Subject: Steerable stern thruster for our training vehicle

Hello,

We teach underwater robotics at a university and need a vectored thruster for our training vehicle: one propeller at the stern, aimed by a parallel mechanism, so that the vehicle steers without fins. The course is about such mechanisms, so the linkage should be open to view. Students should be able to read at least one steering angle on it by eye, to a degree. We need ten a year.

The propeller shaft must lean at least 15° in any direction, and swing from 15° on one side to 15° on the other within a second. The propeller turns at 1,000 rpm and should give at least 10 N of thrust at standstill. On the bench we also load the hub with 50 N along the hull's axis, either way. The thruster must still steer through its whole range under that load.

The vehicle dives to 20 m, in a tank and in the sea, and is rinsed with fresh water afterwards. The thruster closes the stern of an aluminium hull that carries anodes. The hull's end ring is flat, 216 mm outside and 180 mm in the bore, with 40 M3 threads on a 210 mm circle. Inside, the hull's frame offers four M8 rods on a 136 mm circle. You may reach 200 mm aft of the ring and 270 mm into the hull. At full lean nothing may pass the hull's outside diameter. The mass limit is 7 kg.

Our cabinet supplies 230 V AC and 24 V DC. No plug of the thruster may fit another one's socket.

A general machine shop will make the parts. It has no casting or moulding tools, and one technician assembles each thruster with hand tools and a small press.

Regards,
Underwater robotics course

The designer's answer:

**What the hub load and the depth ask for**

The hardest steering case is 50 N on the hub along the hull's axis while the shaft leans. I allow 17° on each axis, which adds up to about 24° in a corner. With the middle of the hub 115.5 mm from the tilt centre, the load pulls with 50 × 0.1155 × sin 24° = 2.35 N m, before friction. Thrust along the shaft passes through the tilt centre and asks only for friction. At 20 m the water presses with 0.2 MPa.

**Motors stay dry, and only the shaft bends**

Tilting the motor with its propeller is the obvious alternative. The gearmotor is 187 mm long, and with a 27 mm hub it passes the 200 mm allowed aft. A short direct-drive motor would fit, but it needs its own pressure housing and a cable that flexes at every tilt.

So the motor stands still in the hull and drives through a universal joint, 33 mm above the base plate. A double joint would even out the speed, but it bends about two centres, and the steering axes can meet in only one. The single joint's speed varies by 3.5% at 15° (1/cos 15°). Its limit is rpm × degrees under 15,000. That allows 1,000 rpm up to 15°, 880 at 17° and about 600 in the corners.

**Four arcs about one centre**

Push rods could aim the shaft. A rod 40 mm off the axis would stroke 2 × 40 × sin 17° = 23 mm, and draw grit through the hull's seals each time. Turning shafts do not, so steering enters the water as rotation.

Two driven pivots lie at right angles, and their axes meet in the universal joint's centre. Each swings a curved guide, in which a slider runs on an arc of 73.5 mm radius. An idle guide stands opposite each driven one. One pair of sliders is fixed to the moving plate that carries the propeller shaft. A single fixed slider could still turn about its one roller axis; the opposite guide stops that. The other pair holds the plate through ball joints, because the guides' planes do not stay square to each other when both lean. Four fixed sliders would jam.

The fixed pair carries the thrust. Its rollers sit 28° above the pivot axis, so 50 N along the shaft puts 50 / (2 × sin 28°) = 53 N on each guide.

**Holding a slider that is nearly out**

A guide is 21 mm wide with a 9 mm channel, which leaves two 6 mm cheeks. The slider's web is 6.6 mm. Bonded liners of PTFE-faced phenolic laminate bring it to 8.9 mm, with 0.1 mm of play. Rollers in slots through the cheeks keep it on its arc, and the slot ends stop it at 18°. Two straps tie the cheeks together at the mouth.

At 17° only about 14 mm of the slider remains in the guide. At the other stop its tail is 1.5 mm from the channel's floor, so there is no room for more. I estimate 65 MPa at the liners' edges at the rated torque, where the laminate bears 120 MPa. The straps and drive pivot shafts are tighter: at the drives' 11 N m peak they bear 370 and 325 MPa, and 316 yields at 205. They must become duplex (450), which isn't in the model yet.

One guide carries 35 marks, one per degree, read against the slider's tail screw.

**From servo to pivot**

Each driven pivot has a 100 W servo of 0.32 N m, a 10:1 planetary reducer, a 1:1 spur pair and a 2:1 bevel pair: 0.32 × 10 × 2 × 0.86 = 5.5 N m. With slide friction of 0.05 to 0.1, I estimate that the loaded corner needs 2.6 to 4.8 N m. Without the bevel pair's reduction, 2.75 N m would be left.

The bevel pinions stand 37 mm from the main axis. A 40 mm servo in line with one would reach in to 17 mm, and the main motor has a radius of 26 mm. The spur pair moves the servos out to 64 mm.

**Propeller and its shaft**

The propeller is 98 mm across with 117 mm pitch. With an assumed thrust coefficient of 0.5, it gives 0.5 × 1,000 × 16.7² × 0.098⁴ = 13 N. I estimate 0.22 N m for it, while the 24 V motor gives 0.5 × 3 × 0.9 = 1.35 N m through its 3:1 gearhead. The motor is larger than the propeller needs.

A keyed sleeve drives the input shaft, which runs in two 6901 bearings in a column under the base plate. Above the joint, the 12 mm propeller shaft runs in a double-row 3801 bearing in the moving plate, between two seals.

**Twenty metres of water**

The base plate is 8 mm thick. Held at its rim it sees 1.24 × 0.2 × (105/8)² = 43 MPa, roughly doubled at the central bore, against a yield of 275. At 4 mm the bore's edge would pass yield. The O-ring to the hull lies inside the rim screws, squeezed 23%. All five shaft seals are rated for 10 bar, and see 2.

The wet metal parts are 6061-T6 or stainless steel. The rim screws bond the plate to the hull's anodes. The bevel gears are stock parts in hardened 420 stainless, and depend on the fresh-water rinse.

**What a machine shop can make ten of**

Without casting tools, plates, blocks, guides and sliders are milled from 6061 or 316, and shafts, hub and moving plate are turned. Seal tracks are ground 0.1 mm under size and hard-chromed, so bearings pass them freely. Blades are laser-cut from 1.5 mm sheet, twisted between two forms and TIG-welded to the hub, which is reamed afterwards. The spur gears are hobbed. Motors, reducers, bevel gears, universal joint, spherical bearings, ball bearings and seals are bought.

**Cables that never cross a joint**

All three motors stand still on the dry side, so no cable moves. The servos end in M17 plugs with different codings, and the 24 V motor in an M23 plug. On the bench the cables run far outside the hull's bore; in the hull they must be bent closer, clear of the M8 rods, and tied to the frame.

**Order of assembly and service**

The blocks go onto the base plate first, then the steering gears from below. Guides, shafts and sliders follow leg by leg. The moving plate is set on its four lugs and screwed from below, and the universal joint comes up through the plate's bore. Column, motor plate, gearmotor and servos follow from the dry side, then the propeller, and the cables are wrapped last. To change a worn slider, its outer strap, tail screw, rollers and lug screw come off. A straight driver reaches the lug screws only through the plate's bore, so servos, motor, motor plate, column and joint come out first.

**Check against the brief**

- Lean of 15° in any direction: met, with 17° on each axis.
- Swing within a second: met on paper; 30° takes 0.5 s at the 60°/s limit, which leaves 0.5 s for the ramps.
- 1,000 rpm: open at 15°, where the universal joint is at its limit with nothing to spare; its maker must confirm that limit for running in water. Reduced beyond.
- 10 N of thrust: to be tested; 13 N estimated.
- Steering under 50 N: to be tested. Above a friction of about 0.11 the rated torque no longer suffices, and from about 0.15 the slides may lock, so worn liners must be renewed.
- 20 m depth: met by the ratings and the plate's stress; each unit gets a leak test.
- Sea water: open. The moving plate is bare 6061 on 316 lugs, and only the shaft's greased bearings link it to the hull's anodes; it needs its own anode.
- Hull ring and M8 rods: met, with 40 holes on 210 mm and four of 9 mm on 136 mm.
- Reach: met, 177.5 mm aft of the ring and 237 mm into the hull.
- Bore of 180 mm: met by the fixed parts, which stay within 86.5 mm of the axis.
- Hull diameter at full lean: met; the blades reach about 96 mm from the axis, of 108.
- 7 kg: met by estimate, at 5.6 to 6.1 kg; the first unit is to be weighed.
- Linkage open to view: met; nothing covers it.
- Angle read by eye: open. The marks on one axis are 1.4 mm apart, but the 7.6 mm screw head has no line; it needs a pointer.
- Plugs: met.
- Supply: met by the motors' ratings, but the drives are not part of the thruster. The cabinet needs two servo drives on 230 V AC and a speed drive on 24 V DC.
- Ten a year without casting or moulding tools: met; the shop must say whether it can hob and hard-chrome.
- Hand tools and a small press: met; no pressed ring exceeds 24 mm.

Besides the straps and shafts that must become duplex, one failure remains: the rated torque at full slide is above the guides' fatigue strength in sea water. Until a fatigue sum has set thicker cheeks, it is for short loads only. There are trade-offs too. The gears leave about 0.3° of backlash at a pivot. There are no brakes, and each servo finds zero by driving gently against the slot ends.

design.py (build123d, millimetres) builds the pieces and their assembly, and ends with product, the parts list, where each made piece names the folder of its shop programs. Its other words: bodies: what moves as one, the first standing still; joins: how the copies of a body hold; joints: a tree, each at 0 in the pose drawn; stops: copies that meet at the end of a range; loops: pins that close a linkage; couples: gears, screws, belts and cables; cables: drawn only; order: each copy with the way it comes from, and how far; show: about six seconds of the product at work; stands: false if it is held, hung or bolted down; mounted: what a wall, door or bench holds; part_of: the larger machine; in_place: wound, tied or threaded where it sits; carries: the load of its use; yearly: how many are made in a year; spec: the ratings, loads, sizes and flows of such a product; drives: what moves each axis; tools: tool points with their payload; unit: two parts of one bought reducer or screw; tolerances: datums, sizes and fits that matter, by piece. Part 1 of 3:

FILE: design.py
"""Vectored thruster: a propeller aimed by a spherical parallel mechanism with two curved sliding chains (RPc and RPcS)."""

import functools
from math import acos, atan2, cos, degrees, hypot, pi, radians, sin, sqrt, tan

from build123d import *


# ---- Threads and common sizes
PITCH = {2.5: 0.45, 3: 0.5, 4: 0.7, 5: 0.8, 6: 1}
CORE = {2.5: 2.05, 3: 2.5, 4: 3.3, 5: 4.2, 6: 5}
CLEAR = {2.5: 2.7, 3: 3.4, 4: 4.5, 5: 5.5, 6: 6.6}
CAP_HEAD = {2.5: 4.5, 3: 5.5, 4: 7, 5: 8.5, 6: 10}
SUNK_HEAD = {3: 6.72, 5: 11.2}
LEAD_IN = 0.3
CENTRE_HOLE = 1.8  # depth, for the tailstock
DOWEL_D, DOWEL_HOLE = 4, 4.5  # dowels and the depth of their holes in the base plate
DOWEL_OUT = 4
STEM_FIT, NOSE_FIT = 5.97, 28.95  # shafts and spigots as turned
TIGHT = 0.01  # seats that grip a bearing are so much under size
TRACK_UNDER, CHROME = 0.1, 0.025  # a seal's track is ground so much under size, then chromed and polished to h11, so that bearings pass clear of it
DOWEL_PRESS, DOWEL_SLIP = 3.98, 4.03  # reamed holes that grip a dowel, and that slip over one

# ---- Base plate: the hull's stern bulkhead
PLATE_D, PLATE_T, PLATE_TOP, PLATE_EDGE = 216, 8, 245, 0.5
PLATE_BOTTOM = PLATE_TOP - PLATE_T
RIM_PCD, RIM_HOLES, RIM_MOUTH = 210, 40, 4.2
BLIND_THREAD = 5.8  # M3 holes in the dry side
HULL_RING = (186, 3, 4, 2.3)  # O-ring to the hull's flange, inside the rim holes: the groove's inner wall, the cord, the groove's width and depth
HULL_RING_BORE = 185  # stretched onto the inner wall, where the water presses it
LEG_ANGLES = (180, 0, 270, 90)  # RPc driven, RPc idle, RPcS driven, RPcS idle
DRIVE_ANGLES = LEG_ANGLES[::2]
PIVOT_H = 33
CENTRE = PLATE_TOP + PIVOT_H  # all steering axes meet here

# ---- Pivot blocks
BLOCK_R, BLOCK_L, BLOCK_W, BLOCK_H = 74, 31, 24, 42
FORK_GAP, FORK_FLOOR, BLOCK_EDGE, BLOCK_TOP_EDGE = 23, 19.5, 0.6, 0.4
BLOCK_SCREWS = [(-8, 0), (8, 0)]
BLOCK_DOWELS = [(0, -8), (0, 8)]
SCREW_RING = (7, 1.5, 2, 1.15)  # O-ring in a groove of the plate, round each screw that passes it
BLOCK_THREAD, BLOCK_DOWEL_L, BLOCK_DOWEL_HOLE = 13.5, 10, 6.5
PIVOT_D, PIVOT_BEARING_D, BEARING_W = 8, 16, 5  # F688 bearings
PIVOT_SEAT, SHIELD_D, SHIELD_DEPTH = PIVOT_BEARING_D - TIGHT, 14, 0.4
FLANGE_D, FLANGE_T = 18, 1.1
PLAIN_D, PLAIN_L, PLAIN_FLANGE = 10, 5.5, (15, 1)  # a plain bearing to ISO 3547 takes the tooth force behind each bevel wheel
PLAIN_OVER, PLAIN_JOURNAL = 0.04, 7.98  # the bush comes so much over its H7 seat; fitted, its bore is 7.99 to 8.055, and its journal is f7
PIN_D, PIN_L, PIN_RS = 3, 14, (BLOCK_R - 5, BLOCK_R + 5)  # two spring pins through each guide and its shaft

# ---- Curved guides and sliders, about the centre; angles rise from the pivot axis
ARC_IN, ARC_R, ARC_OUT = 65, 73.5, 81.5  # inner face, middle of the slot, outer face
GUIDE_W, CHANNEL_W, GUIDE_END = 21, 9, 51
BOSS_L, BOSS_TOP, BOSS_ROUND, BOSS_FILLET = 20.7, 8.5, 8, 3.2
SEAT_D, RECESS_D, RECESS_H = 10.4, 18.4, 0.45  # seats for the bearings' inner rings, and recesses that clear their flanges
CHANNEL_FLOOR = 5
CHANNEL_CORNER = 1.6  # round corners at the channel's floor
SLOT_W = 7.5
SLOT_CORNER = 2.5  # round corners at the slot's foot
TAIL_ANGLE = 28
TAIL_GAP = 1.5  # at the lower stop, the tail's end lies parallel to the channel's floor and so far above it
TAIL_ROUND = 2  # a blunt tail keeps more of the slider between the cheeks
TILT, STOP = 17, 18  # working range of each pivot; the slots end one degree further
IDLE_SWING, JOINT_SWING = 20, 25  # how far the idle RPcS guide and the universal joint follow when both pivots are at their ends
TICK_D, TICK_DEPTH = 1, 0.3  # the degree scale on the driven RPc guide
SLIDER_W, SLIDER_INSET = 8.4, 0.05
LINER_T, LINER_HOLE, SIDE_PLAY = 1, 5.8, 0.1  # a liner covers each flank of a slider from edge to edge, and has this play between the cheeks
LINER_END = 53  # the angle of the shoulder that it lies against
LINER_BOND = 0.15  # the epoxy under a liner, which takes up the sheet's scatter as the gauge sets the width
SLIDER_WEB = CHANNEL_W - SIDE_PLAY - 2 * (LINER_T + LINER_BOND)
NOSE_X, NOSE_TOP, NOSE_ROUND = 31.5, 69, 12
SOCKET_D, SOCKET_DEPTH, SHANK_FIT, SHANK_L = 6.5, 11.5, 6.47, 11  # each lug's plain shank in its slider's nose
LUG_PIN_D, LUG_PIN_L, LUG_PIN_AT, LUG_PIN_TOP = 2.5, 12, 7, 5.2  # the spring pin through both, driven in from below: its place along the shank, its end over the axis
PIN_SPOT_D, PIN_SPOT_Z = 4, 54.5  # the flat on which its drill starts
BUSH_D, BUSH_L, BUSH_EDGE, TAIL_HOLE = 5.75, 7.35, 0.2, 4.1  # the tail screw clamps two bushes, on which the rollers turn
ROLLER_D, ROLLER_BORE, ROLLER_L = 7.4, 5.8, 5.9
STRAP_ANGLE, STRAP_INSET = 48.8, 2.1  # the straps' screws, from the guide's outer and inner face
STRAP_RS = (ARC_OUT - STRAP_INSET, ARC_IN + STRAP_INSET)
STRAP_W, STRAP_LEG, STRAP_GAP, STRAP_SEAT, STRAP_TIP, STRAP_ROUND = 5, 3, GUIDE_W + 0.05, 2.9, 2.25, 2
OUTER_BACK, INNER_BACK, OUTER_EDGE, INNER_EDGE = 5, 8.2, 0.3, 1  # each strap's back over its screws, and the chamfers along it
STRAP_CORNER = 1
NOTCH_W, NOTCH_TOP, NOTCH_CORNER = 11, 5.7, 2  # a notch lets slider and lug pass the inner strap

# ---- Moving plate and its lugs, above the centre
HEAD_D, HEAD_Z, HEAD_H, HEAD_EDGE = 43, 66.5, 22, 0.6
EYE_R, EYE_H, EYE_AF, EYE_BORE, STUD_D = 16, 9, 10, 6.2, 8.5
EYE_Z, LUG_L = HEAD_Z - EYE_H / 2, NOSE_X - EYE_R
STUD_SEAM = (7.9, 1.5, 0.5)  # a fine groove near the stud's shoulder: diameter, place, width
PILOT_D, PILOT_DEPTH, PILOT_FIT, PILOT_H = 8, 1.8, 7.97, 1.5  # spigots locate lugs and spacers in the moving plate
HEAD_THREAD = 13
HEAD_BEARING_D, HEAD_BEARING_W, HEAD_JOURNAL = 21, 7, 12.005  # a double-row 3801 bearing between two pressure seals, and its k5 journal
HEAD_LIP, HEAD_LIP_D, HEAD_COLLAR = 1.8, 18.5, 1.2  # the lip that backs the lower seal and the bearing, and the shaft's collar within it
HEAD_CLIP = (23, 1.1)  # groove to DIN 472
END_PLAY = 0.2
ROD_END_D, ROD_END_FLATS, ROD_END_SPOT, ROD_END_HOLE = 17, (-2.8, 2), 18.5, 12.5  # made here, as no stock rod end is so short
BALL_D, BALL_W, RACE_D, RACE_W = 10, 6, 14, 4  # spherical plain bearing GE 6 to ISO 12240-1
STAKE_D, STAKE_DEPTH = 15.2, 0.3  # the groove of the ring punch that stakes a rod end's rim over its race
SPACER_D, SPACER_H, WASHER_T = 10, (EYE_H - BALL_W) / 2, 1.6

# ---- Propeller line, above the centre
SHAFT_D, SHAFT_START, SHAFT_STEP, SHAFT_END, STEM_D = 12, 13.5, 92.5, 136.5, 6
COLLAR_D, FLAT_DEPTH, FLAT_L = 14.5, 0.5, 6
DIMPLE_D = 5  # cone-point screws draw each yoke to its place on its shaft
YOKE_FIT, TRACK_D, TRACK_OVER = 11.97, SHAFT_D - TRACK_UNDER, 1  # the shafts where they take a yoke and where they take a seal, and how far a track runs on past its seal
STEM_THREAD, STEM_RELIEF = 10, (4.7, 3)  # the relief behind the thread: diameter, width
JOINT_D, JOINT_L, JOINT_GAP, JOINT_ROOT, JOINT_EAR, JOINT_PIN, JOINT_SCREW = 23, 52, 13, 12, 11, 6, 19.5
SPIN_ANGLE = 254
DOG_L, DOG_NECK, DOG_NECK_D, DOG_SCREW, DOG_W, DOG_H = 9.5, 0.7, 8.5, 5, 3.9, 3
HUB_D, HUB_L, HUB_SLOT_W, HUB_SLOT_H = 20, 27, 4, 3.5
HUB_Z = SHAFT_STEP + DOG_L
PROP_D, PROP_PITCH, BLADES, BLADE_T, BLADE_ANGLE = 98, 117, 3, 1.5, 60
BLADE_ROOT, BLADE_TIP, BLADE_CORNER = 37, 28, 1.5  # half the angles that root and tip span
BEAD_LEG, BEAD_SPAN = 1.8, 32  # the weld on each side of a root: its leg, and half the angle that it spans

# ---- Bevel stage
BEVEL_MODULE, BEVEL_PINION, BEVEL_WHEEL, BEVEL_FACE = 1.5, 15, 30, 9
BEVEL_BACKLASH = 0.03  # off each gear's teeth
PINION_R, PINION_BACK, PINION_SCREW_Z = 37, 32, 5.5
PINION_TURNS = (36, 252)
PINION_KEY, PINION_KEY_Z = (2, 12, 1.2), 8.5  # DIN 6885 key: width, length, depth in the shaft; its height over the plate
SHIM_D, SHIM_T = 14, 0.5  # each pinion stands on a shoulder, with a shim to DIN 988 that is picked to set the backlash
WHEEL_FRONT, WHEEL_BACK, WHEEL_SCREW = 45, 57.5, 54.5
WHEEL_KEY = (3, 12, 1.8)
WHEEL_KEY_R, WHEEL_GAP = WHEEL_FRONT + 6.2, 6
THRUST_D, THRUST_T = 18, BLOCK_R - BLOCK_L / 2 - WHEEL_BACK  # each wheel bears on its block through a thrust washer
SEAL_D, SEAL_W, SEAL_HOLE = 22, 6, 18

# ---- Spur stage, in the housings under the plate
SERVO_R = 64
SPUR_MODULE, SPUR_TEETH, SPUR_W, SPUR_BACKLASH = 1, 27, 9, 0.04
SPUR_HUB_D, SPUR_L = 14, SPUR_W + 0.4  # a low hub meets the upper bearing's inner ring
SPUR_GAP, SPUR_D = SERVO_R - PINION_R, SPUR_MODULE * (SPUR_TEETH + 2)
HOUSING_R = (SERVO_R + PINION_R) / 2
HOUSING_D, HOUSING_H = 62, 20
HOUSING_Z = PLATE_BOTTOM - HOUSING_H
POCKET_W, POCKET_H, SHOULDER_D, RELIEF_D = 30.5, 13, 19, 14
LOW_BEARING_D, LOW_BEARING_W, HIGH_BEARING_D, HIGH_BEARING_W = 22, 6, 26, 8  # a 6900 and a 6000 bearing on the pinion shaft
JOURNAL_D, JOURNAL_FIT, JOURNAL_SHOULDER = 10, 10.01, 12.5  # the journals are ground to m5
PINION_TRACK = JOURNAL_D - TRACK_UNDER
HIGH_RECESS = (26.5, 1)  # the upper bearing reaches into the base plate
HOUSING_SCREWS = [(x, y) for x in (-11, 11) for y in (-24, 24)]
HOUSING_DOWELS, HOUSING_DOWEL_L = [(0, -26), (0, 26)], 28  # pressed into the mount, flush with its underside
MOUNT_D, MOUNT_T, MOUNT_TAB, MOUNT_CORNER = 67, 5, 41, 2
MOUNT_SEAT = 4
MOUNT_Z = HOUSING_Z - MOUNT_T
SPUR_Z, PINION_SHAFT_TOP = HOUSING_Z + 3.4, PLATE_TOP + 17
REDUCER_KEY = (3, 8, 1.8)

# ---- Planetary reducers and servo motors, each from its own face
FRAME, FRAME_CORNER, FRAME_PCD = 40, 1.8, 46
REDUCER_FLANGE, REDUCER_SEAM, RING_TOP, RING_BOTTOM, REDUCER_L = 6, 25.5, 40, 50.5, 75
REDUCER_PILOT, REDUCER_SHAFT, REDUCER_RATIO = 26, 10, 10
ACCESS_X, ACCESS_Z, ACCESS_D, ACCESS_SINK = 8.4, 66, 6.2, 0.6
SERVO_FLANGE, SERVO_BELL, SERVO_BODY, SERVO_L = 7, 50, 55.5, 94
SERVO_PILOT, SERVO_SHAFT, SERVO_SHAFT_L = 30, 8, 25
SERVO_Z = MOUNT_Z - REDUCER_L
SERVO_TURNS = (-90, 90)
OUTLET_X, OUTLET_Y, OUTLET_TOP = 24.5, 9, 72

# ---- Main drive
MOTOR_D, MOTOR_REAR, MOTOR_BODY, MOTOR_FRONT = 52, 22.5, 97, 111.5
GEARHEAD_D, GEARHEAD_SEAM, GEARHEAD_TOP = 48, 130, 187
GEARHEAD_PILOT, GEARHEAD_FLANGE, GEARHEAD_RATIO = 28, (70, 7), 3
GEARHEAD_PCD, GEARHEAD_TURN = 62, 26
LEAD_ANGLE, LEAD_Z = 150, 7
DISC_D, DISC_T, DISC_PCD, DISC_HOLE, DISC_SLOT, DISC_EDGE = 162, 5, 136, 9, 42, 0.5
DISC_CORNER = 4  # the slots' corners clear the reducers' as the plate is slid on
DISC_TOP = GEARHEAD_TOP + DISC_T
DISC_SLOT_R = SERVO_R - DISC_SLOT / 2
FOOT_D, NOSE_D, NOSE_OUT = 45, 29, 3
FOOT_H, FOOT_PCD, FOOT_SPIGOT, NECK_D = 7, 38, 1.5, 32
EARS_D, EARS_T, EARS_PCD = 60, 5, 52
SCALLOP_R = MOUNT_D / 2 + 0.5
COLUMN_H = PLATE_BOTTOM - DISC_TOP
COLUMN_TOP = COLUMN_H + PLATE_T + NOSE_OUT
MAIN_BEARING_D, MAIN_BEARING_W, MAIN_SPAN, MAIN_SEAT_TOP, WEB_D = 24, 6, 8, 48, 19  # two 6901 bearings
MAIN_CLIP = (25.2, 1.3)  # groove to DIN 472
MAIN_LOW = MAIN_SEAT_TOP - 2 * MAIN_BEARING_W - MAIN_SPAN
RING_GROOVE = (26.6, 2, 49.2)  # O-ring groove: diameter, width, height
SLEEVE_D, SLEEVE_L, SLEEVE_EDGE, SLEEVE_Z, SLEEVE_SCREW = 20, 26, 0.5, GEARHEAD_TOP + 4.5, 7
INPUT_Z, MAIN_KEY = SLEEVE_Z + 14.5, (4, 10, 2.5)
KEYED_D, KEYED_L = 11.95, 13  # the end in the sleeve has play, so that the gearhead's bearings aren't strained
INPUT_L = CENTRE - SHAFT_START - INPUT_Z

# ---- Cables
CABLE_D, WRAP_D, WRAP_T, WRAP_W = 6.3, 14.4, 0.7, 12
WRAP_PITCHES = (19, 13.5)
WRAP_PATHS = ([(-130, 55, 136), (-134, 47, 110), (-133, 35, 93), (-129, 7, 76), (-125, -26, 67), (-122, -44, 51), (-124, -54, 30), (-126, -68, 13)],
              [(-58, -75, 46), (-84, -47, 41), (-107, -22, 37), (-131, 3, 27), (-148, 17, 16)])  # the middle line of each wrapped pair
PLUG_L, BOOT_D, BOOT_L = 36, 13.4, 22  # the last turn of each wrap springs onto the boot
SERVO_PLUG_D, MOTOR_PLUG_D, PLUG_CODES = 22, 27, (0, 180)  # shells M17 for 230 V and M23 for 24 V; the servos' keys lie at different angles to their pins
PLUG_PLACES = [(-127, -90, 268), (-167, 34, 138), (-137, 113, 162)]  # x, y and heading on the floor

UP = (Align.CENTER, Align.CENTER, Align.MIN)
DOWN = (Align.CENTER, Align.CENTER, Align.MAX)
CUT = Mode.SUBTRACT


def polar(r, angle):
    return r * cos(radians(angle)), r * sin(radians(angle))


def circle_of(d, count, start=0):
    return [polar(d / 2, start + k * 360 / count) for k in range(count)]


def on_legs(points, r, angles):
    """Points given about a centre at radius r, repeated at each of the angles."""
    return [polar(hypot(r + x, y), a + degrees(atan2(y, r + x))) for a in angles for x, y in points]


def drilled(m, thread):
    """How deep the core hole goes under a blind thread."""
    return thread + 1.5 * PITCH[m] + 0.1


def spin(points, mode=Mode.ADD):
    """Revolves an outline of (radius, z) about Z."""
    with BuildSketch(Plane.XZ, mode=Mode.PRIVATE) as half:
        with BuildLine():
            Polyline(*points, close=True)
        make_face()
    revolve(half.sketch, Axis.Z, mode=mode)


def tap(m, thread):
    """A blind tapped hole at each current location."""
    Hole(m / 2, thread)
    Hole(CORE[m] / 2, drilled(m, thread))


def lead_in(d, size=LEAD_IN):
    """The chamfer at the mouth of a bore, at each current location."""
    Cone(d / 2, d / 2 + size, size, align=DOWN, mode=CUT)


def under(z=0):
    """The underside at height z, as a place to drill from."""
    return Location((0, 0, z), (180, 0, 0))


def from_below(points, z=0):
    return Locations(*[Pos(x, y) * under(z) for x, y in points])


def face_groove(ring):
    """The groove for an O-ring, round each current location."""
    bore, _, width, depth = ring
    with BuildPart(mode=Mode.PRIVATE) as groove:
        spin([(bore / 2, 0), (bore / 2 + width, 0), (bore / 2 + width, -depth), (bore / 2, -depth)])
    add(groove.part, mode=CUT)


def keyseat(key, d, z):
    """A closed keyway in a shaft along Z, facing +X."""
    width, length, depth = key
    with BuildSketch(Plane.YZ.offset(d / 2 - depth), mode=Mode.PRIVATE) as seat:
        with Locations((0, z)):
            SlotOverall(length, width, rotation=90)
    extrude(seat.sketch, d, mode=CUT)


def flat(d, z):
    """The flat for a set screw on a shaft along Z, facing +X."""
    with Locations((d - FLAT_DEPTH, 0, z)):
        Box(d, d, FLAT_L, mode=CUT)


def step_down(*rounds):
    """Takes a shaft along Z down to each (diameter, from, to)."""
    for d, start, end in rounds:
        spin([(d / 2, start), (d, start), (d, end), (d / 2, end)], CUT)


def dimples(z):
    """The seats of two opposite cone-point screws in a shaft along Z."""
    with Locations(*[Location((s * SHAFT_D / 2, 0, z), (0, s * 90, 0)) for s in (-1, 1)]):
        Cone(0, DIMPLE_D / 2, DIMPLE_D / 2, align=DOWN, mode=CUT)


def keyway_top(key, d):
    return d / 2 - key[2] + key[0] + 0.2


def rod(d, start, end, edge=0.5):
    """Outline of a plain shaft with chamfered ends."""
    return [(0, start), (d / 2 - edge, start), (d / 2, start + edge), (d / 2, end - edge), (d / 2 - edge, end), (0, end)]


def tube(bore, d, length, edge=LEAD_IN):
    """Outline of a ring with all four edges chamfered."""
    a, b = bore / 2, d / 2
    return [(a + edge, 0), (b - edge, 0), (b, edge), (b, length - edge), (b - edge, length), (a + edge, length), (a, length - edge), (a, edge)]


def half_tooth(r, module, teeth, backlash):
    """Half the angle that a 20 degree involute tooth spans at radius r."""
    pitch_r, pressure = module * teeth / 2, radians(20)
    a = acos(min(pitch_r * cos(pressure) / r, 1))
    return (pi * module / 2 - backlash) / (2 * pitch_r) + tan(pressure) - pressure - tan(a) + a


@functools.cache
def spur_outline():
    pitch_r = SPUR_MODULE * SPUR_TEETH / 2
    radii = [pitch_r + SPUR_MODULE * k for k in (-1.25, -0.8, -0.45, 0, 0.5, 1)]
    flank = [(r, degrees(half_tooth(r, SPUR_MODULE, SPUR_TEETH, SPUR_BACKLASH))) for r in radii]
    step = 360 / SPUR_TEETH
    with BuildSketch(mode=Mode.PRIVATE) as gear:
        with BuildLine():
            for k in range(SPUR_TEETH):
                rising, falling = ([polar(r, k * step + side * a) for r, a in flank] for side in (-1, 1))
                Spline(*rising)
                RadiusArc(rising[-1], falling[-1], -radii[-1])
                Spline(*falling)
                RadiusArc(falling[0], polar(radii[0], (k + 1) * step - flank[0][1]), -radii[0])
        make_face()
    return gear.sketch


# ================================================================ Frame

BLOCK_HOLES = on_legs(BLOCK_SCREWS, BLOCK_R, LEG_ANGLES)
TOP_DOWELS = on_legs(BLOCK_DOWELS, BLOCK_R, LEG_ANGLES)
LOW_DOWELS = on_legs(HOUSING_DOWELS, HOUSING_R, DRIVE_ANGLES)
HOUSING_HOLES = on_legs(HOUSING_SCREWS, HOUSING_R, DRIVE_ANGLES)
EAR_HOLES = circle_of(EARS_PCD, 4, 45)
FOOT_HOLES = circle_of(FOOT_PCD, 4)
GEARHEAD_HOLES = circle_of(GEARHEAD_PCD, 4, GEARHEAD_TURN)
DISC_HOLES = circle_of(DISC_PCD, 4, 45)
FRAME_HOLES = circle_of(FRAME_PCD, 4, 45)
SEAL_HOLES = [polar(PINION_R, a) for a in DRIVE_ANGLES]


def make_base_plate():
    with BuildPart() as plate:
        spin([(r, z - PLATE_T) for r, z in tube(NOSE_D, PLATE_D, PLATE_T, PLATE_EDGE)])
        with Locations(*circle_of(RIM_PCD, RIM_HOLES)):
            CounterSinkHole(CLEAR[3] / 2, RIM_MOUTH / 2, counter_sink_angle=90)
        with Locations(*SEAL_HOLES):
            CounterBoreHole(SEAL_HOLE / 2, SEAL_D / 2, SEAL_W)
            lead_in(SEAL_D)
        with Locations(*TOP_DOWELS):
            Hole(DOWEL_PRESS / 2, DOWEL_HOLE)
        with Locations(*BLOCK_HOLES):
            face_groove(SCREW_RING)
        with from_below(SEAL_HOLES, -PLATE_T):
            Hole(HIGH_RECESS[0] / 2, HIGH_RECESS[1])
        with from_below(BLOCK_HOLES, -PLATE_T):
            CounterSinkHole(CLEAR[5] / 2, SUNK_HEAD[5] / 2, counter_sink_angle=90)
        with from_below(LOW_DOWELS, -PLATE_T):
            Hole(DOWEL_SLIP / 2, DOWEL_HOLE)
        with from_below(HOUSING_HOLES + EAR_HOLES, -PLATE_T):
            tap(3, BLIND_THREAD)
        with Locations(under(-PLATE_T)):
            face_groove(HULL_RING)
    return plate.part


def make_pivot_block(inner_seat=PIVOT_SEAT):
    """+X points outward. The bearings go in from the fork's side of each cheek."""
    with BuildPart() as block:
        Box(BLOCK_L, BLOCK_W, BLOCK_H, align=UP)
        chamfer(block.edges().filter_by(Axis.Z), BLOCK_EDGE)
        with Locations(*[Location((s * BLOCK_L / 2, 0, BLOCK_H), (0, 45, 0)) for s in (-1, 1)]):
            Box(BLOCK_TOP_EDGE * sqrt(2), BLOCK_W, BLOCK_TOP_EDGE * sqrt(2), mode=CUT)
        with Locations((0, 0, FORK_FLOOR)):
            Box(FORK_GAP, BLOCK_W, BLOCK_H, align=UP, mode=CUT)
        for s, seat in ((-1, inner_seat), (1, PIVOT_SEAT)):
            with Locations(Location((s * FORK_GAP / 2, 0, PIVOT_H), (0, -s * 90, 0)), Location((s * BLOCK_L / 2, 0, PIVOT_H), (0, s * 90, 0))):
                Hole(seat / 2, BLOCK_L - FORK_GAP)
                lead_in(seat)
        with from_below(BLOCK_SCREWS):
            tap(5, BLOCK_THREAD)
        with from_below(BLOCK_DOWELS):
            Hole(DOWEL_SLIP / 2, BLOCK_DOWEL_HOLE)
            lead_in(DOWEL_D)
    return block.part


def make_drive_block():
    """The block of a driven leg: its inner cheek takes the plain bearing."""
    return make_pivot_block(PLAIN_D)


def pocket_outline():
    with BuildSketch(mode=Mode.PRIVATE) as pocket:
        SlotCenterToCenter(SPUR_GAP, POCKET_W)
    return pocket.sketch


def make_gear_housing():
    with BuildPart() as housing:
        spin(rod(HOUSING_D, 0, HOUSING_H))
        extrude(pocket_outline(), POCKET_H, mode=CUT)
        with from_below([(-SPUR_GAP / 2, 0)], POCKET_H):
            Hole(HIGH_BEARING_D / 2)
            lead_in(HIGH_BEARING_D)
        with Locations((SPUR_GAP / 2, 0)):
            Hole(RELIEF_D / 2)
        with Locations(*HOUSING_SCREWS):
            Hole(CLEAR[3] / 2)
        with from_below(HOUSING_DOWELS):
            Hole(DOWEL_SLIP / 2)
            lead_in(DOWEL_D)
    return housing.part


def mount_outline():
    with BuildSketch(mode=Mode.PRIVATE) as outline:
        with Locations((SPUR_GAP / 2, 0)):
            Rectangle(MOUNT_TAB, MOUNT_TAB)
        chamfer(outline.vertices(), MOUNT_CORNER)
        Circle(MOUNT_D / 2)
        fillet([v for v in outline.vertices() if abs(hypot(v.X, v.Y) - MOUNT_D / 2) < 0.01 and v.X > 0], 4)
    return outline.sketch


def make_reducer_mount():
    with BuildPart() as mount:
        extrude(mount_outline(), MOUNT_T)
        with Locations((-SPUR_GAP / 2, 0, MOUNT_T)):
            CounterBoreHole(SHOULDER_D / 2, LOW_BEARING_D / 2, MOUNT_SEAT)
            lead_in(LOW_BEARING_D)
        with from_below([(SPUR_GAP / 2, 0)]):
            Hole(REDUCER_PILOT / 2)
            lead_in(REDUCER_PILOT)
        with Locations(*[(SPUR_GAP / 2 + x, y, MOUNT_T) for x, y in FRAME_HOLES]):
            CounterSinkHole(CLEAR[3] / 2, SUNK_HEAD[3] / 2, counter_sink_angle=90)
        with Locations(*HOUSING_SCREWS):
            Hole(CLEAR[3] / 2)
        with Locations(*HOUSING_DOWELS):
            Hole(DOWEL_PRESS / 2)
    return mount.part


def disc_outline():
    with BuildSketch(mode=Mode.PRIVATE) as outline:
        Circle(DISC_D / 2)
        for a in DRIVE_ANGLES:
            with Locations(Rot(0, 0, a) * Pos(DISC_SLOT_R + DISC_D / 2, 0)):
                RectangleRounded(DISC_D, DISC_SLOT, DISC_CORNER, mode=CUT)
    return outline.sketch


def make_motor_plate():
    with BuildPart() as disc:
        extrude(disc_outline(), DISC_T)
        spin([(DISC_D / 2 - 2 * DISC_EDGE, DISC_T + DISC_EDGE), (DISC_D / 2 + DISC_EDGE, DISC_T + DISC_EDGE), (DISC_D / 2 + DISC_EDGE, DISC_T - 2 * DISC_EDGE)], CUT)
        with Locations(Pos(0, 0, DISC_T), under()):
            Hole(GEARHEAD_PILOT / 2)
            lead_in(GEARHEAD_PILOT)
        with Locations(*DISC_HOLES):
            Hole(DISC_HOLE / 2)
        with Locations(*GEARHEAD_HOLES):
            Hole(4 / 2)
        with from_below(FOOT_HOLES):
            CounterSinkHole(CLEAR[3] / 2, SUNK_HEAD[3] / 2, counter_sink_angle=90)
    return disc.part


def column_outside():
    groove_d, groove_w, groove_z = RING_GROOVE
    return [(GEARHEAD_PILOT / 2 - 0.52, -FOOT_SPIGOT), (GEARHEAD_PILOT / 2 - 0.02, 0.5 - FOOT_SPIGOT), (GEARHEAD_PILOT / 2 - 0.02, 0), (FOOT_D / 2, 0), (FOOT_D / 2, FOOT_H),
            (NECK_D / 2, FOOT_H), (NECK_D / 2, COLUMN_H - EARS_T), (EARS_D / 2, COLUMN_H - EARS_T), (EARS_D / 2, COLUMN_H), (NOSE_FIT / 2, COLUMN_H),
            (NOSE_FIT / 2, groove_z), (groove_d / 2, groove_z), (groove_d / 2, groove_z + groove_w), (NOSE_FIT / 2, groove_z + groove_w),
            (NOSE_FIT / 2, COLUMN_TOP - 0.5), (NOSE_FIT / 2 - 0.5, COLUMN_TOP)]


def column_inside():
    r, clip_top = (MAIN_BEARING_D - TIGHT) / 2, MAIN_LOW - END_PLAY + 0.1
    clip_low = clip_top - MAIN_CLIP[1]
    return [(r + 0.5, -FOOT_SPIGOT), (r + 0.5, clip_low - 4), (r, clip_low - 3), (r, clip_low), (MAIN_CLIP[0] / 2, clip_low), (MAIN_CLIP[0] / 2, clip_top), (r, clip_top),
            (r, MAIN_SEAT_TOP), (WEB_D / 2, MAIN_SEAT_TOP), (WEB_D / 2, COLUMN_TOP - SEAL_W), (SEAL_D / 2, COLUMN_TOP - SEAL_W),
            (SEAL_D / 2, COLUMN_TOP - LEAD_IN), (SEAL_D / 2 + LEAD_IN, COLUMN_TOP)]


def make_shaft_column():
    with BuildPart() as column:
        spin(column_outside() + column_inside()[::-1])
        with Locations((0, 0, COLUMN_H - EARS_T)), PolarLocations(HOUSING_R, 4):
            Cylinder(SCALLOP_R, EARS_T, align=UP, mode=CUT)
        with Locations(*[(x, y, COLUMN_H) for x, y in EAR_HOLES]):
            Hole(CLEAR[3] / 2, EARS_T)
        with from_below(FOOT_HOLES):
            Hole(3 / 2, FOOT_H)
    return column.part


# ================================================================ Curved chains


def band(inner, outer, start, end):
    """A ring sector between two radii and two angles."""
    with BuildSketch(mode=Mode.PRIVATE) as sector:
        with BuildLine():
            CenterArc((0, 0), outer, start, end - start)
            CenterArc((0, 0), inner, start, end - start)
            Line(polar(inner, start), polar(outer, start))
            Line(polar(inner, end), polar(outer, end))
        make_face()
    return sector.sketch


def near(points, x, y):
    return min(points, key=lambda v: hypot(v.X - x, v.Y - y))


def guide_outline():
    inner, outer, bottom = BLOCK_R - BOSS_L / 2, BLOCK_R + BOSS_L / 2, -GUIDE_W / 2
    heel, shelf = (inner, sqrt(ARC_IN**2 - inner**2)), (sqrt(ARC_OUT**2 - BOSS_TOP**2), BOSS_TOP)
    with BuildSketch(mode=Mode.PRIVATE) as outline:
        with BuildLine():
            Polyline(heel, (inner, bottom), (outer, bottom), (outer, BOSS_TOP), shelf)
            RadiusArc(shelf, polar(ARC_OUT, GUIDE_END), -ARC_OUT)
            Line(polar(ARC_OUT, GUIDE_END), polar(ARC_IN, GUIDE_END))
            RadiusArc(polar(ARC_IN, GUIDE_END), heel, ARC_IN)
        make_face()
        fillet(near(outline.vertices(), *shelf), BOSS_FILLET)
        fillet(outline.vertices().sort_by(Axis.Y)[-2:], 1)
    return outline.sketch


def slot_outline():
    foot = polar(ARC_R, TAIL_ANGLE - STOP)[1] - ROLLER_D / 2
    with BuildSketch(mode=Mode.PRIVATE) as slot:
        SlotArc(CenterArc((0, 0), ARC_R, 0, TAIL_ANGLE + STOP - degrees((SLOT_W - ROLLER_D) / 2 / ARC_R)), SLOT_W)
        with Locations((ARC_R, foot)):
            Rectangle(ARC_R, ARC_R, align=(Align.CENTER, Align.MAX), mode=CUT)
        fillet(slot.vertices().group_by(Axis.Y)[0], SLOT_CORNER)
    return slot.sketch


STRAP_HOLES = [polar(r, STRAP_ANGLE) for r in STRAP_RS]


def make_curved_guide():
    with BuildPart() as guide:
        extrude(Plane.XZ * guide_outline(), GUIDE_W / 2, both=True)
        fillet(guide.edges().filter_by(Axis.X).group_by(Axis.Z)[0], BOSS_ROUND)
        extrude(Plane.XZ * slot_outline(), GUIDE_W / 2, both=True, mode=CUT)
        with BuildSketch(Plane.YZ):
            with Locations((0, CHANNEL_FLOOR + ARC_R / 2)):
                RectangleRounded(CHANNEL_W, ARC_R, CHANNEL_CORNER)
        extrude(amount=2 * ARC_R, mode=CUT)
        with Locations(Rot(0, -GUIDE_END, 0)), Locations(*[Location((ARC_R, s * CHANNEL_W / 2, 0), (45, 0, 0)) for s in (-1, 1)]):  # the mouth leads the liners in
            Box(2 * (ARC_OUT - ARC_IN), LEAD_IN * sqrt(2), LEAD_IN * sqrt(2), mode=CUT)
        for s in (-1, 1):
            end = Location((BLOCK_R + s * BOSS_L / 2, 0, 0), (0, s * 90, 0))
            with BuildSketch(end):
                Circle(RECESS_D / 2)
                Circle(SEAT_D / 2, mode=CUT)
            extrude(amount=-RECESS_H, mode=CUT)
            with Locations(end):
                Hole(PIVOT_D / 2, BOSS_L)
                lead_in(PIVOT_D)
        with Locations(*[(r, 0, CHANNEL_FLOOR) for r in PIN_RS]):
            Hole(PIN_D / 2, GUIDE_W)
        with Locations(*[Location((x, 0, z), (90, 0, 0)) for x, z in STRAP_HOLES]):
            Hole(2.5 / 2)
    return guide.part


TICKS = [polar(ARC_OUT + TICK_D / 2 - TICK_DEPTH, TAIL_ANGLE + k) for k in range(-TILT, TILT + 1)]


def make_graduated_guide():
    """With a tick for each degree of the slide, read against the tail screw."""
    with BuildPart() as guide:
        add(make_curved_guide())
        with Locations(*[Location((x, 0, z), (90, 0, 0)) for x, z in TICKS]):
            Hole(TICK_D / 2)
    return guide.part


def slider_outline():
    with BuildSketch(mode=Mode.PRIVATE) as outline:
        add(band(ARC_IN + SLIDER_INSET, ARC_OUT - SLIDER_INSET, STOP, 90))
        with Locations((NOSE_X, NOSE_TOP)):
            Rectangle(ARC_R, ARC_R, align=(Align.MIN, Align.MAX), mode=Mode.INTERSECT)
        with Locations(Rot(0, 0, STOP) * Pos(ARC_R, CHANNEL_FLOOR + TAIL_GAP)):
            Rectangle(ARC_R, ARC_R, align=(Align.CENTER, Align.MAX), mode=CUT)
        fillet(outline.vertices().sort_by(Axis.Y)[:2], TAIL_ROUND)
        fillet(outline.vertices().group_by(Axis.Y)[-1].sort_by(Axis.X)[-1], NOSE_ROUND)
        fillet(outline.vertices().group_by(Axis.X)[0].sort_by(Axis.Y)[0], 1)
    return outline.sketch


def liner_zone():
    """Where a slider's flanks are stepped down for the liners."""
    return band(ARC_IN - 1, ARC_OUT + 1, STOP, LINER_END)


def liner_outline():
    with BuildSketch(mode=Mode.PRIVATE) as outline:
        add(slider_outline())
        add(liner_zone(), mode=Mode.INTERSECT)
    return outline.sketch


TAIL = polar(ARC_R, TAIL_ANGLE)


def make_curved_slider():
    with BuildPart() as slider:
        extrude(Plane.XZ * slider_outline(), SLIDER_W / 2, both=True)
        for s in (-1, 1):
            extrude(Plane.XZ.offset(s * SLIDER_WEB / 2) * liner_zone(), s * LINER_T, mode=CUT)
        with Locations(Location((TAIL[0], 0, TAIL[1]), (90, 0, 0))):
            Hole(TAIL_HOLE / 2)
        with Locations(Location((NOSE_X, 0, EYE_Z), (0, -90, 0))):
            Hole(SOCKET_D / 2, SOCKET_DEPTH)
            lead_in(SOCKET_D)
        with from_below([(NOSE_X + LUG_PIN_AT, 0)]):
            CounterBoreHole(LUG_PIN_D / 2, PIN_SPOT_D / 2, PIN_SPOT_Z, EYE_Z + LUG_PIN_TOP)
    return slider.part


def make_slider_liner():
    with BuildPart() as liner:
        extrude(liner_outline(), LINER_T)
        with Locations(TAIL):
            Hole(LINER_HOLE / 2)
    return liner.part


def make_strap(back, edge, notch=0):
    """A tie across the guide's mouth, clear of the slider. Its screws lie on Y and its legs point down."""
    with BuildPart() as strap:
        with Locations((0, 0, -STRAP_TIP)):
            Box(STRAP_W, STRAP_GAP + 2 * STRAP_LEG, back + STRAP_TIP, align=UP)
        fillet(strap.edges().filter_by(Axis.Y).group_by(Axis.Z)[0], STRAP_ROUND)
        chamfer(strap.edges().filter_by(Axis.Y).group_by(Axis.Z)[-1], edge)
        with BuildSketch(Plane.YZ):
            with Locations((0, STRAP_SEAT - STRAP_GAP / 2)):
                RectangleRounded(STRAP_GAP, STRAP_GAP, STRAP_CORNER)
            if notch:
                RectangleRounded(NOTCH_W, 2 * notch, NOTCH_CORNER)
        extrude(amount=STRAP_W, both=True, mode=CUT)
        with Locations(Rot(90, 0, 0)):
            Hole(CLEAR[2.5] / 2)
    return strap.part


def make_outer_strap():
    return make_strap(OUTER_BACK, OUTER_EDGE)


def make_inner_strap():
    return make_strap(INNER_BACK, INNER_EDGE, NOTCH_TOP)


def make_guide_bush():
    with BuildPart() as bush:
        spin(tube(TAIL_HOLE, BUSH_D, BUSH_L, BUSH_EDGE))
    return bush.part


def make_guide_roller():
    with BuildPart() as roller:
        spin(tube(ROLLER_BORE, ROLLER_D, ROLLER_L, BUSH_EDGE))
    return roller.part


WHEEL_KEYWAY = (WHEEL_KEY[0], WHEEL_KEY[1] + 4, WHEEL_KEY[2])  # open at the shaft's end, so that the key goes in last
WHEEL_KEYWAY_R = WHEEL_KEY_R - (WHEEL_KEYWAY[1] - WHEEL_KEY[1]) / 2
PLAIN_ROUND = (PLAIN_JOURNAL, WHEEL_FRONT, BLOCK_R - BOSS_L / 2 + LEAD_IN)  # the end that passes through the plain bearing


def make_pivot_shaft(start, keyed=False):
    """Along Z, with z the distance from the main axis."""
    with BuildPart() as shaft:
        spin(rod(PIVOT_D, start, BLOCK_R + BLOCK_L / 2))
        with Locations(*[Location((0, 0, r), (0, 90, 0)) for r in PIN_RS]):
            Hole(PIN_D / 2)
        if keyed:
            step_down(PLAIN_ROUND)
            keyseat(WHEEL_KEYWAY, PIVOT_D, WHEEL_KEYWAY_R)
    return shaft.part


def make_drive_pivot_shaft():
    return make_pivot_shaft(WHEEL_FRONT, keyed=True)


def make_idle_pivot_shaft():
    return make_pivot_shaft(BLOCK_R - BLOCK_L / 2)


def shank_profile():
    """A lug's shank, from its end to the rim of its shoulder at z = 0."""
    r = SHANK_FIT / 2
    return [(0, SHANK_L), (r - 0.5, SHANK_L), (r, SHANK_L - 0.5), (r, 0), (STUD_D / 2, 0)]


def lug_pin_hole():
    with Locations(Location((0, 0, LUG_PIN_AT), (0, 90, 0))):
        Hole(LUG_PIN_D / 2)


STUD_END = EYE_AF / 2 - LUG_L


def make_lug_stud():
    d, at, width = STUD_SEAM
    with BuildPart() as stud:
        spin(shank_profile() + [(STUD_D / 2, -at), (d / 2, -at), (d / 2, -at - width), (STUD_D / 2, -at - width), (STUD_D / 2, STUD_END), (0, STUD_END)])
        lug_pin_hole()
    return stud.part


def pilot_profile():
    """A spigot on z = 0, from its end to its root."""
    r = PILOT_FIT / 2
    return [(r - LEAD_IN, PILOT_H), (r, PILOT_H - LEAD_IN), (r, 0)]


def make_lug_eye():
    """From the face that bears on the moving plate."""
    with BuildPart() as eye:
        with BuildSketch():
            RegularPolygon(EYE_AF / 2, 6, major_radius=False)
        extrude(amount=-EYE_H)
        spin([(0, PILOT_H), *pilot_profile(), (0, 0)])
        Hole(EYE_BORE / 2)
    return eye.part


RACE_SEAT = Location((ROD_END_FLATS[1], 0, -LUG_L), (0, 90, 0))


def rod_end_blank():
    """A ball turned on a lug's shank, flatted on both sides and bored for the spherical bearing, whose axis lies along X."""
    with BuildPart() as lug:
        spin(shank_profile() + [(STUD_D / 2, -LUG_L), (0, -LUG_L)])
        with Locations((0, 0, -LUG_L)):
            Sphere(ROD_END_D / 2)
        for x, s in zip(ROD_END_FLATS, (-1, 1)):
            with Locations(Location((x, 0, -LUG_L), (0, s * 90, 0))):
                Cylinder(ROD_END_SPOT / 2, ROD_END_D, align=UP, mode=CUT)
        with Locations(RACE_SEAT):
            CounterBoreHole(ROD_END_HOLE / 2, (RACE_D - TIGHT) / 2, RACE_W)
            lead_in(RACE_D - TIGHT)
        lug_pin_hole()
    return lug.part


def make_rod_end():
    """As staked: the seat's rim lies over the race's chamfer, and holds the race on its shoulder."""
    seat, ring = (RACE_D - TIGHT) / 2, STAKE_D / 2
    with BuildPart() as lip:
        spin([(seat - LEAD_IN, 0), (seat, -LEAD_IN), (seat + LEAD_IN, -LEAD_IN), (seat + LEAD_IN, 0)])
    with BuildPart() as groove:
        spin([(ring - STAKE_DEPTH, 0), (ring, -STAKE_DEPTH), (ring + STAKE_DEPTH, 0)])
    with BuildPart() as lug:
        add(rod_end_blank())
        with Locations(RACE_SEAT):
            add(lip.part)
            add(groove.part, mode=CUT)
    return lug.part


def spacer_profile():
    return [*pilot_profile(), (SPACER_D / 2, 0), (SPACER_D / 2, -SPACER_H)]


def make_ball_spacer():
    with BuildPart() as spacer:
        spin([(EYE_BORE / 2, PILOT_H), *spacer_profile(), (EYE_BORE / 2, -SPACER_H)])
    return spacer.part


# ================================================================ Moving plate and propeller line

HEAD_LOW = HEAD_Z + SEAL_W + HEAD_LIP  # underside of the bearing
HEAD_HIGH = HEAD_LOW + HEAD_BEARING_W
HEAD_CLIP_Z = HEAD_HIGH + END_PLAY - 0.1


def head_outside():
    r = HEAD_D / 2
    return [(r - HEAD_EDGE, 0), (r, HEAD_EDGE), (r, HEAD_H - HEAD_EDGE), (r - HEAD_EDGE, HEAD_H)]


def head_inside():
    """The circlip lies between the bearing and the upper seal, and backs both."""
    r, seal, lip, clip = HEAD_BEARING_D / 2, SEAL_D / 2, HEAD_LOW - HEAD_Z, HEAD_CLIP_Z - HEAD_Z
    return [(HEAD_LIP_D / 2, lip), (r, lip), (r, clip - LEAD_IN), (r + LEAD_IN, clip), (HEAD_CLIP[0] / 2, clip), (HEAD_CLIP[0] / 2, clip + HEAD_CLIP[1]),
            (seal, clip + HEAD_CLIP[1]), (seal, HEAD_H - LEAD_IN), (seal + LEAD_IN, HEAD_H)]


def low_seal_seat():
    r = SEAL_D / 2
    return [(r + LEAD_IN, 0), (r, LEAD_IN), (r, SEAL_W), (HEAD_LIP_D / 2, SEAL_W)]


EYE_HOLES = circle_of(2 * EYE_R, 4)


def make_moving_plate():
    with BuildPart() as head:
        spin(head_outside() + (low_seal_seat() + head_inside())[::-1])
        with from_below(EYE_HOLES):
            Hole(PILOT_D / 2, PILOT_DEPTH)
            Hole(6 / 2, HEAD_THREAD)
            Hole(CORE[6] / 2)
    return head.part


def propeller_shaft_profile():
    r, collar, stem, root, end, low = HEAD_JOURNAL / 2, COLLAR_D / 2, STEM_FIT / 2, STEM_RELIEF[0] / 2, SHAFT_END - STEM_THREAD, HEAD_LOW - HEAD_COLLAR
    return [(0, SHAFT_START), (r - 0.5, SHAFT_START), (r, SHAFT_START + 0.5), (r, low), (collar, low), (collar, HEAD_LOW), (r, HEAD_LOW),
            (r, SHAFT_STEP - 0.4), (r - 0.4, SHAFT_STEP), (stem, SHAFT_STEP), (stem, end - STEM_RELIEF[1]), (root, end - STEM_RELIEF[1]), (root, end), (STEM_D / 2, end),
            (STEM_D / 2, SHAFT_END - 0.7), (STEM_D / 2 - 0.7, SHAFT_END), (0, SHAFT_END)]


PROPELLER_ROUNDS = [(YOKE_FIT, SHAFT_START, HEAD_Z - TRACK_OVER), (TRACK_D, HEAD_Z - TRACK_OVER, HEAD_LOW - HEAD_COLLAR), (TRACK_D, HEAD_HIGH, SHAFT_STEP)]


def make_propeller_shaft():
    with BuildPart() as shaft:
        spin(propeller_shaft_profile())
        step_down(*PROPELLER_ROUNDS)
        dimples(JOINT_SCREW)
        flat(STEM_D, SHAFT_STEP + DOG_SCREW)
    return shaft.part


def dog_outside():
    return [(DOG_NECK_D / 2, 0), (DOG_NECK_D / 2, DOG_NECK), (SHAFT_D / 2, DOG_NECK), (SHAFT_D / 2, DOG_L + DOG_H)]


def make_drive_dog():
    with BuildPart() as dog:
        spin(dog_outside() + [(STEM_D / 2, DOG_L + DOG_H), (STEM_D / 2, LEAD_IN), (STEM_D / 2 + LEAD_IN, 0)])
        with Locations(*[(0, s * (DOG_W + SHAFT_D) / 2, DOG_L) for s in (-1, 1)]):
            Box(SHAFT_D, SHAFT_D, DOG_H, align=UP, mode=CUT)
        with Locations(Location((SHAFT_D / 2, 0, DOG_SCREW), (0, 90, 0))):
            Hole(4 / 2, SHAFT_D / 2)
    return dog.part


def make_propeller_hub():
    with BuildPart() as hub:
        spin(tube(STEM_D, HUB_D, HUB_L))
        Box(HUB_D, HUB_SLOT_W, HUB_SLOT_H, align=UP, mode=CUT)
    return hub.part


def blade_face(side):
    """The lower (-1) or upper (1) face of a twisted sheet of constant pitch, left-handed, with its middle line on X."""
    rise, root, tip = PROP_PITCH / (2 * pi), HUB_D / 2 - 4, PROP_D / 2 + 8

    def point(x, y):
        reach = hypot(x, 6)
        normal = Vector(-rise * x * y / reach**3, rise / reach, 1).normalized()
        return Vector(x, y, -rise * y / reach) + normal * (side * BLADE_T / 2)

    stations = [root + (tip - root) * k / 16 for k in range(17)]
    return Face.make_surface_from_array_of_points([[point(x, (6 + 0.52 * x) * j / 3) for j in range(-3, 4)] for x in stations], tol=0.005)

def blade_outline():
    root, tip = polar(HUB_D / 2, BLADE_ROOT), polar(PROP_D / 2, BLADE_TIP)
    with BuildSketch(mode=Mode.PRIVATE) as plan:
        with BuildLine():
            ThreePointArc((tip[0], -tip[1]), (PROP_D / 2, 0), tip)
            Line(tip, root)
            ThreePointArc(root, (HUB_D / 2, 0), (root[0], -root[1]))
            Line((root[0], -root[1]), (tip[0], -tip[1]))
        make_face()
        fillet(plan.vertices().group_by(Axis.X)[-1], BLADE_CORNER)
    return plan.sketch


def make_propeller_blade():
    with BuildPart() as blade:
        thicken(blade_face(-1), BLADE_T, normal_override=(0, 0, 1))
        extrude(blade_outline(), HUB_L, both=True, mode=Mode.INTERSECT)
    return blade.part


def make_blade_weld():
    """The filler that the welder lays between the hub and a blade's upper face, without its ripples."""
    root = [polar(HUB_D / 2, k * BEAD_SPAN / 3) for k in range(-3, 4)]
    with BuildPart() as beads:
        with BuildLine() as seam:
            Spline(*[(x, y, -PROP_PITCH / (2 * pi) * y / hypot(x, 6)) for x, y in root])
        with BuildSketch(Plane(seam.line @ 0, z_dir=seam.line % 0)):
            Circle(BLADE_T / 2 + BEAD_LEG)
        sweep()
        Cylinder(HUB_D / 2, 2 * HUB_L, mode=CUT)
        add(make_propeller_blade(), mode=CUT)
    return beads.solids().sort_by(Axis.Z)[-1]


def input_shaft_profile():
    r, low = SHAFT_D / 2, DISC_TOP + MAIN_LOW + MAIN_BEARING_W - INPUT_Z
    return [(0, 0), (KEYED_D / 2 - 0.5, 0), (KEYED_D / 2, 0.5), (KEYED_D / 2, KEYED_L - 1), (r, KEYED_L), (r, low), (COLLAR_D / 2, low), (COLLAR_D / 2, low + MAIN_SPAN),
            (r, low + MAIN_SPAN), (r, INPUT_L - 1), (r - 0.5, INPUT_L), (0, INPUT_L)]


INPUT_KEY_Z, INPUT_DIMPLE_Z = MAIN_KEY[1] / 2 + 1.5, CENTRE - JOINT_SCREW - INPUT_Z
INPUT_TRACK = (DISC_TOP + MAIN_SEAT_TOP - INPUT_Z, DISC_TOP + COLUMN_TOP + TRACK_OVER - INPUT_Z)
INPUT_ROUNDS = [(TRACK_D, *INPUT_TRACK), (YOKE_FIT, INPUT_TRACK[1], INPUT_L)]


def make_input_shaft():
    with BuildPart() as shaft:
        spin(input_shaft_profile())
        step_down(*INPUT_ROUNDS)
        keyseat(MAIN_KEY, SHAFT_D, INPUT_KEY_Z)
        dimples(INPUT_DIMPLE_Z)
    return shaft.part


def make_coupling_sleeve():
    with BuildPart() as sleeve:
        spin(tube(SHAFT_D, SLEEVE_D, SLEEVE_L, SLEEVE_EDGE))
        Box(keyway_top(MAIN_KEY, SHAFT_D), MAIN_KEY[0], SLEEVE_L, align=(Align.MIN, Align.CENTER, Align.MIN), mode=CUT)
        with Locations(Location((-SLEEVE_D / 2, 0, SLEEVE_SCREW), (0, -90, 0))):
            Hole(4 / 2, SLEEVE_D / 2)
    return sleeve.part


# ================================================================ Spur stage

LOW_BEARING_Z, HIGH_BEARING_Z = HOUSING_Z - MOUNT_SEAT, PLATE_BOTTOM + HIGH_RECESS[1] - END_PLAY - HIGH_BEARING_W
SHIM_Z, PINION_KEY_AT = CENTRE - PINION_BACK - SHIM_T, PLATE_TOP + PINION_KEY_Z - SPUR_Z
PINION_ROUND = (PINION_TRACK, HIGH_BEARING_Z + HIGH_BEARING_W - SPUR_Z, SHIM_Z - SPUR_Z)


def pinion_shaft_profile():
    """From the collar that its gear stands on. The keyed end is thinner than the seal's track, so the lip passes clear of the keyway."""
    r, collar, end = JOURNAL_FIT / 2, JOURNAL_SHOULDER / 2, PIVOT_D / 2
    low, step, top = (z - SPUR_Z for z in (LOW_BEARING_Z + LOW_BEARING_W, SHIM_Z, PINION_SHAFT_TOP))
    return [(0, low - LOW_BEARING_W), (r - 0.5, low - LOW_BEARING_W), (r, low - LOW_BEARING_W + 0.5), (r, low), (collar, low), (collar, 0), (r, 0),
            (r, step - 0.7), (r - LEAD_IN, step), (end, step), (end, top - 1), (end - 0.5, top), (0, top)]


def make_pinion_shaft():
    with BuildPart() as shaft:
        spin(pinion_shaft_profile())
        step_down(PINION_ROUND)
        keyseat(REDUCER_KEY, JOURNAL_D, SPUR_L / 2)
        keyseat(PINION_KEY, PIVOT_D, PINION_KEY_AT)
        with Locations((0, 0, PINION_SHAFT_TOP - SPUR_Z)):
            Cone(0, CENTRE_HOLE * tan(radians(30)), CENTRE_HOLE, align=DOWN, mode=CUT)
    return shaft.part


def make_reducer_gear():
    """Both gears of a spur stage are alike: one is keyed to the reducer, the other to the pinion shaft."""
    with BuildPart() as gear:
        extrude(spur_outline(), SPUR_W)
        Cylinder(SPUR_HUB_D / 2, SPUR_L, align=UP)
        with Locations(Pos(0, 0, SPUR_L), under()):
            Hole(REDUCER_SHAFT / 2)
            lead_in(REDUCER_SHAFT)
        Box(keyway_top(REDUCER_KEY, REDUCER_SHAFT), REDUCER_KEY[0], SPUR_L, align=(Align.MIN, Align.CENTER, Align.MIN), mode=CUT)
    return gear.part


# ================================================================ Bought: bevel gears, joints


def bevel_blank(teeth, mate):
    """Cone angle, and a function that gives (radius, z) from the apex for a height over the pitch cone and a share of the cone's length."""
    cone, length = atan2(teeth, mate), BEVEL_MODULE * hypot(teeth, mate) / 2
    return cone, length, lambda height, share=1: (share * (length * sin(cone) + height * cos(cone)), share * (length * cos(cone) - height * sin(cone)))


def bevel_gaps(teeth, mate, first):
    """Cuts the straight tooth gaps; the first lies at that angle from X."""
    cone, length, at = bevel_blank(teeth, mate)
    virtual = teeth / cos(cone)
    normal = Vector(sin(cone), 0, cos(cone))

    def flank(side, share):
        for height in (-1.25, -0.7, -0.3, 0.1, 0.6, 1.15):
            r, z = at(height * BEVEL_MODULE)
            half = (pi / virtual - half_tooth(BEVEL_MODULE * (virtual / 2 + height), BEVEL_MODULE, virtual, BEVEL_BACKLASH)) / cos(cone)
            ray = Vector(r * cos(half), side * r * sin(half), z)
            yield ray * (share * length / ray.dot(normal))

    ends = []
    for share in (0.5, 1.1):
        left, right = list(flank(1, share)), list(flank(-1, share))
        ends.append(Wire([Edge.make_spline(left), Edge.make_line(left[-1], right[-1]), Edge.make_spline(right[::-1]), Edge.make_line(right[0], left[0])]))
    with PolarLocations(0, teeth, first):
        add(Solid.make_loft(ends, ruled=True), mode=CUT)


def make_bevel_wheel():
    """Apex at the origin, hub toward +Z, keyway on +X."""
    _, length, at = bevel_blank(BEVEL_WHEEL, BEVEL_PINION)
    toe, front, back = 1 - BEVEL_FACE / length, WHEEL_FRONT - PINION_R, WHEEL_BACK - PINION_R
    with BuildPart() as wheel:
        spin([(PIVOT_D / 2, front + 0.5), (at(-2.2, toe)[0], front + 0.5), at(BEVEL_MODULE, toe), at(BEVEL_MODULE), at(-3.5), (20.5, 14.4), (20.5, 16), (18.5, 16.5),
              (18.5, back - 1), (17.5, back), (PIVOT_D / 2, back)])
        bevel_gaps(BEVEL_WHEEL, BEVEL_PINION, WHEEL_GAP)
        Box(keyway_top(WHEEL_KEY, PIVOT_D), WHEEL_KEY[0], back, align=(Align.MIN, Align.CENTER, Align.MIN), mode=CUT)
        with Locations(Location((22, 0, WHEEL_SCREW - PINION_R), (0, 90, 0))):
            Hole(4 / 2, 22)
    return wheel.part


def make_bevel_pinion():
    """Apex at the origin, hub toward +Z, keyway and set screw on +X."""
    _, length, at = bevel_blank(BEVEL_PINION, BEVEL_WHEEL)
    toe, back = 1 - BEVEL_FACE / length, PINION_BACK
    with BuildPart() as pinion:
        spin([(PIVOT_D / 2, at(-2.2, toe)[1]), at(-2.2, toe), at(BEVEL_MODULE, toe), at(BEVEL_MODULE), at(-2.5), (9, back - 0.5), (8.5, back), (PIVOT_D / 2 + 0.5, back), (PIVOT_D / 2, back - 0.5)])
        bevel_gaps(BEVEL_PINION, BEVEL_WHEEL, 180 / BEVEL_PINION)
        Box(keyway_top(PINION_KEY, PIVOT_D), PINION_KEY[0], back, align=(Align.MIN, Align.CENTER, Align.MIN), mode=CUT)
        with Locations(Location((10, 0, PIVOT_H - PINION_SCREW_Z), (0, 90, 0))):
            Hole(4 / 2, 10)
    return pinion.part


def make_joint_yoke():
    """Centre at the origin, hub toward +Z, set screws on X, ears on Y."""
    with BuildPart() as yoke:
        spin([(r, z - JOINT_EAR / 2) for r, z in tube(SHAFT_D, JOINT_D, JOINT_L / 2 + JOINT_EAR / 2, 0.5)])
        with BuildSketch(Plane.XZ):
            Circle(JOINT_EAR / 2)
            Polygon((-JOINT_EAR / 2, 0), (JOINT_EAR / 2, 0), (JOINT_EAR / 2, 9), (JOINT_D / 2 + 1, 15), (JOINT_D / 2 + 1, JOINT_L), (-JOINT_D / 2 - 1, JOINT_L),
                    (-JOINT_D / 2 - 1, 15), (-JOINT_EAR / 2, 9), align=None)
        extrude(amount=JOINT_D, both=True, mode=Mode.INTERSECT)
        Box(JOINT_D, JOINT_GAP, 2 * JOINT_ROOT, mode=CUT)
        with Locations(*[Location((0, s * JOINT_D / 2, 0), (-s * 90, 0, 0)) for s in (-1, 1)]):
            CounterSinkHole(JOINT_PIN / 2, JOINT_PIN / 2 + 0.7, JOINT_D / 2, 90)
        with Locations(*[Location((s * JOINT_D / 2, 0, JOINT_SCREW), (0, s * 90, 0)) for s in (-1, 1)]):
            CounterSinkHole(6 / 2, 7.6 / 2, JOINT_D / 2, 90)
    return yoke.part


def make_joint_cross():
    with BuildPart() as cross:
        Box(JOINT_GAP - 0.1, JOINT_GAP - 0.1, JOINT_EAR)
        chamfer(cross.edges(), 1)
        with Locations(Rot(90, 0, 0), Rot(0, 90, 0)):
            Cylinder(JOINT_PIN / 2 - 0.02, JOINT_D + 0.6)
    return cross.part


def make_rod_end_race():
    with BuildPart() as race:
        Cylinder(RACE_D / 2, RACE_W)
        chamfer(race.edges().filter_by(GeomType.CIRCLE), LEAD_IN)
        Sphere(BALL_D / 2 + 0.01, mode=CUT)
    return race.part


def make_rod_end_ball():
    with BuildPart() as ball:
        Sphere(BALL_D / 2)
        Box(BALL_D, BALL_D, BALL_W, mode=Mode.INTERSECT)
        Hole(6.02 / 2)
    return ball.part


# ================================================================ Bought: reducers and motors
# Each is drawn as its housings and its turning parts


def frame_outline():
    with BuildSketch(mode=Mode.PRIVATE) as square:
        Rectangle(FRAME, FRAME)
        chamfer(square.vertices(), FRAME_CORNER)
    return square.sketch


def fluted_outline(corners, flat_at):
    """The square frame with flutes for the screws at those corners."""
    with BuildSketch(mode=Mode.PRIVATE) as square:
        add(frame_outline())
        for a in corners:
            with Locations(Rot(0, 0, a)):
                with Locations((flat_at, 0)):
                    Rectangle(FRAME, FRAME, align=(Align.MIN, Align.CENTER), mode=CUT)
                with Locations((FRAME_PCD / 2, 0)):
                    Circle(3.8, mode=CUT)
    return square.sketch


def slab(outline, top, bottom):
    """Extrudes an outline between two depths under z = 0."""
    extrude(Pos(0, 0, -bottom) * outline, bottom - top)


CORNERS = (45, 135, 225, 315)
OUTPUT_TOP = SPUR_Z + SPUR_L - 0.5 - MOUNT_Z
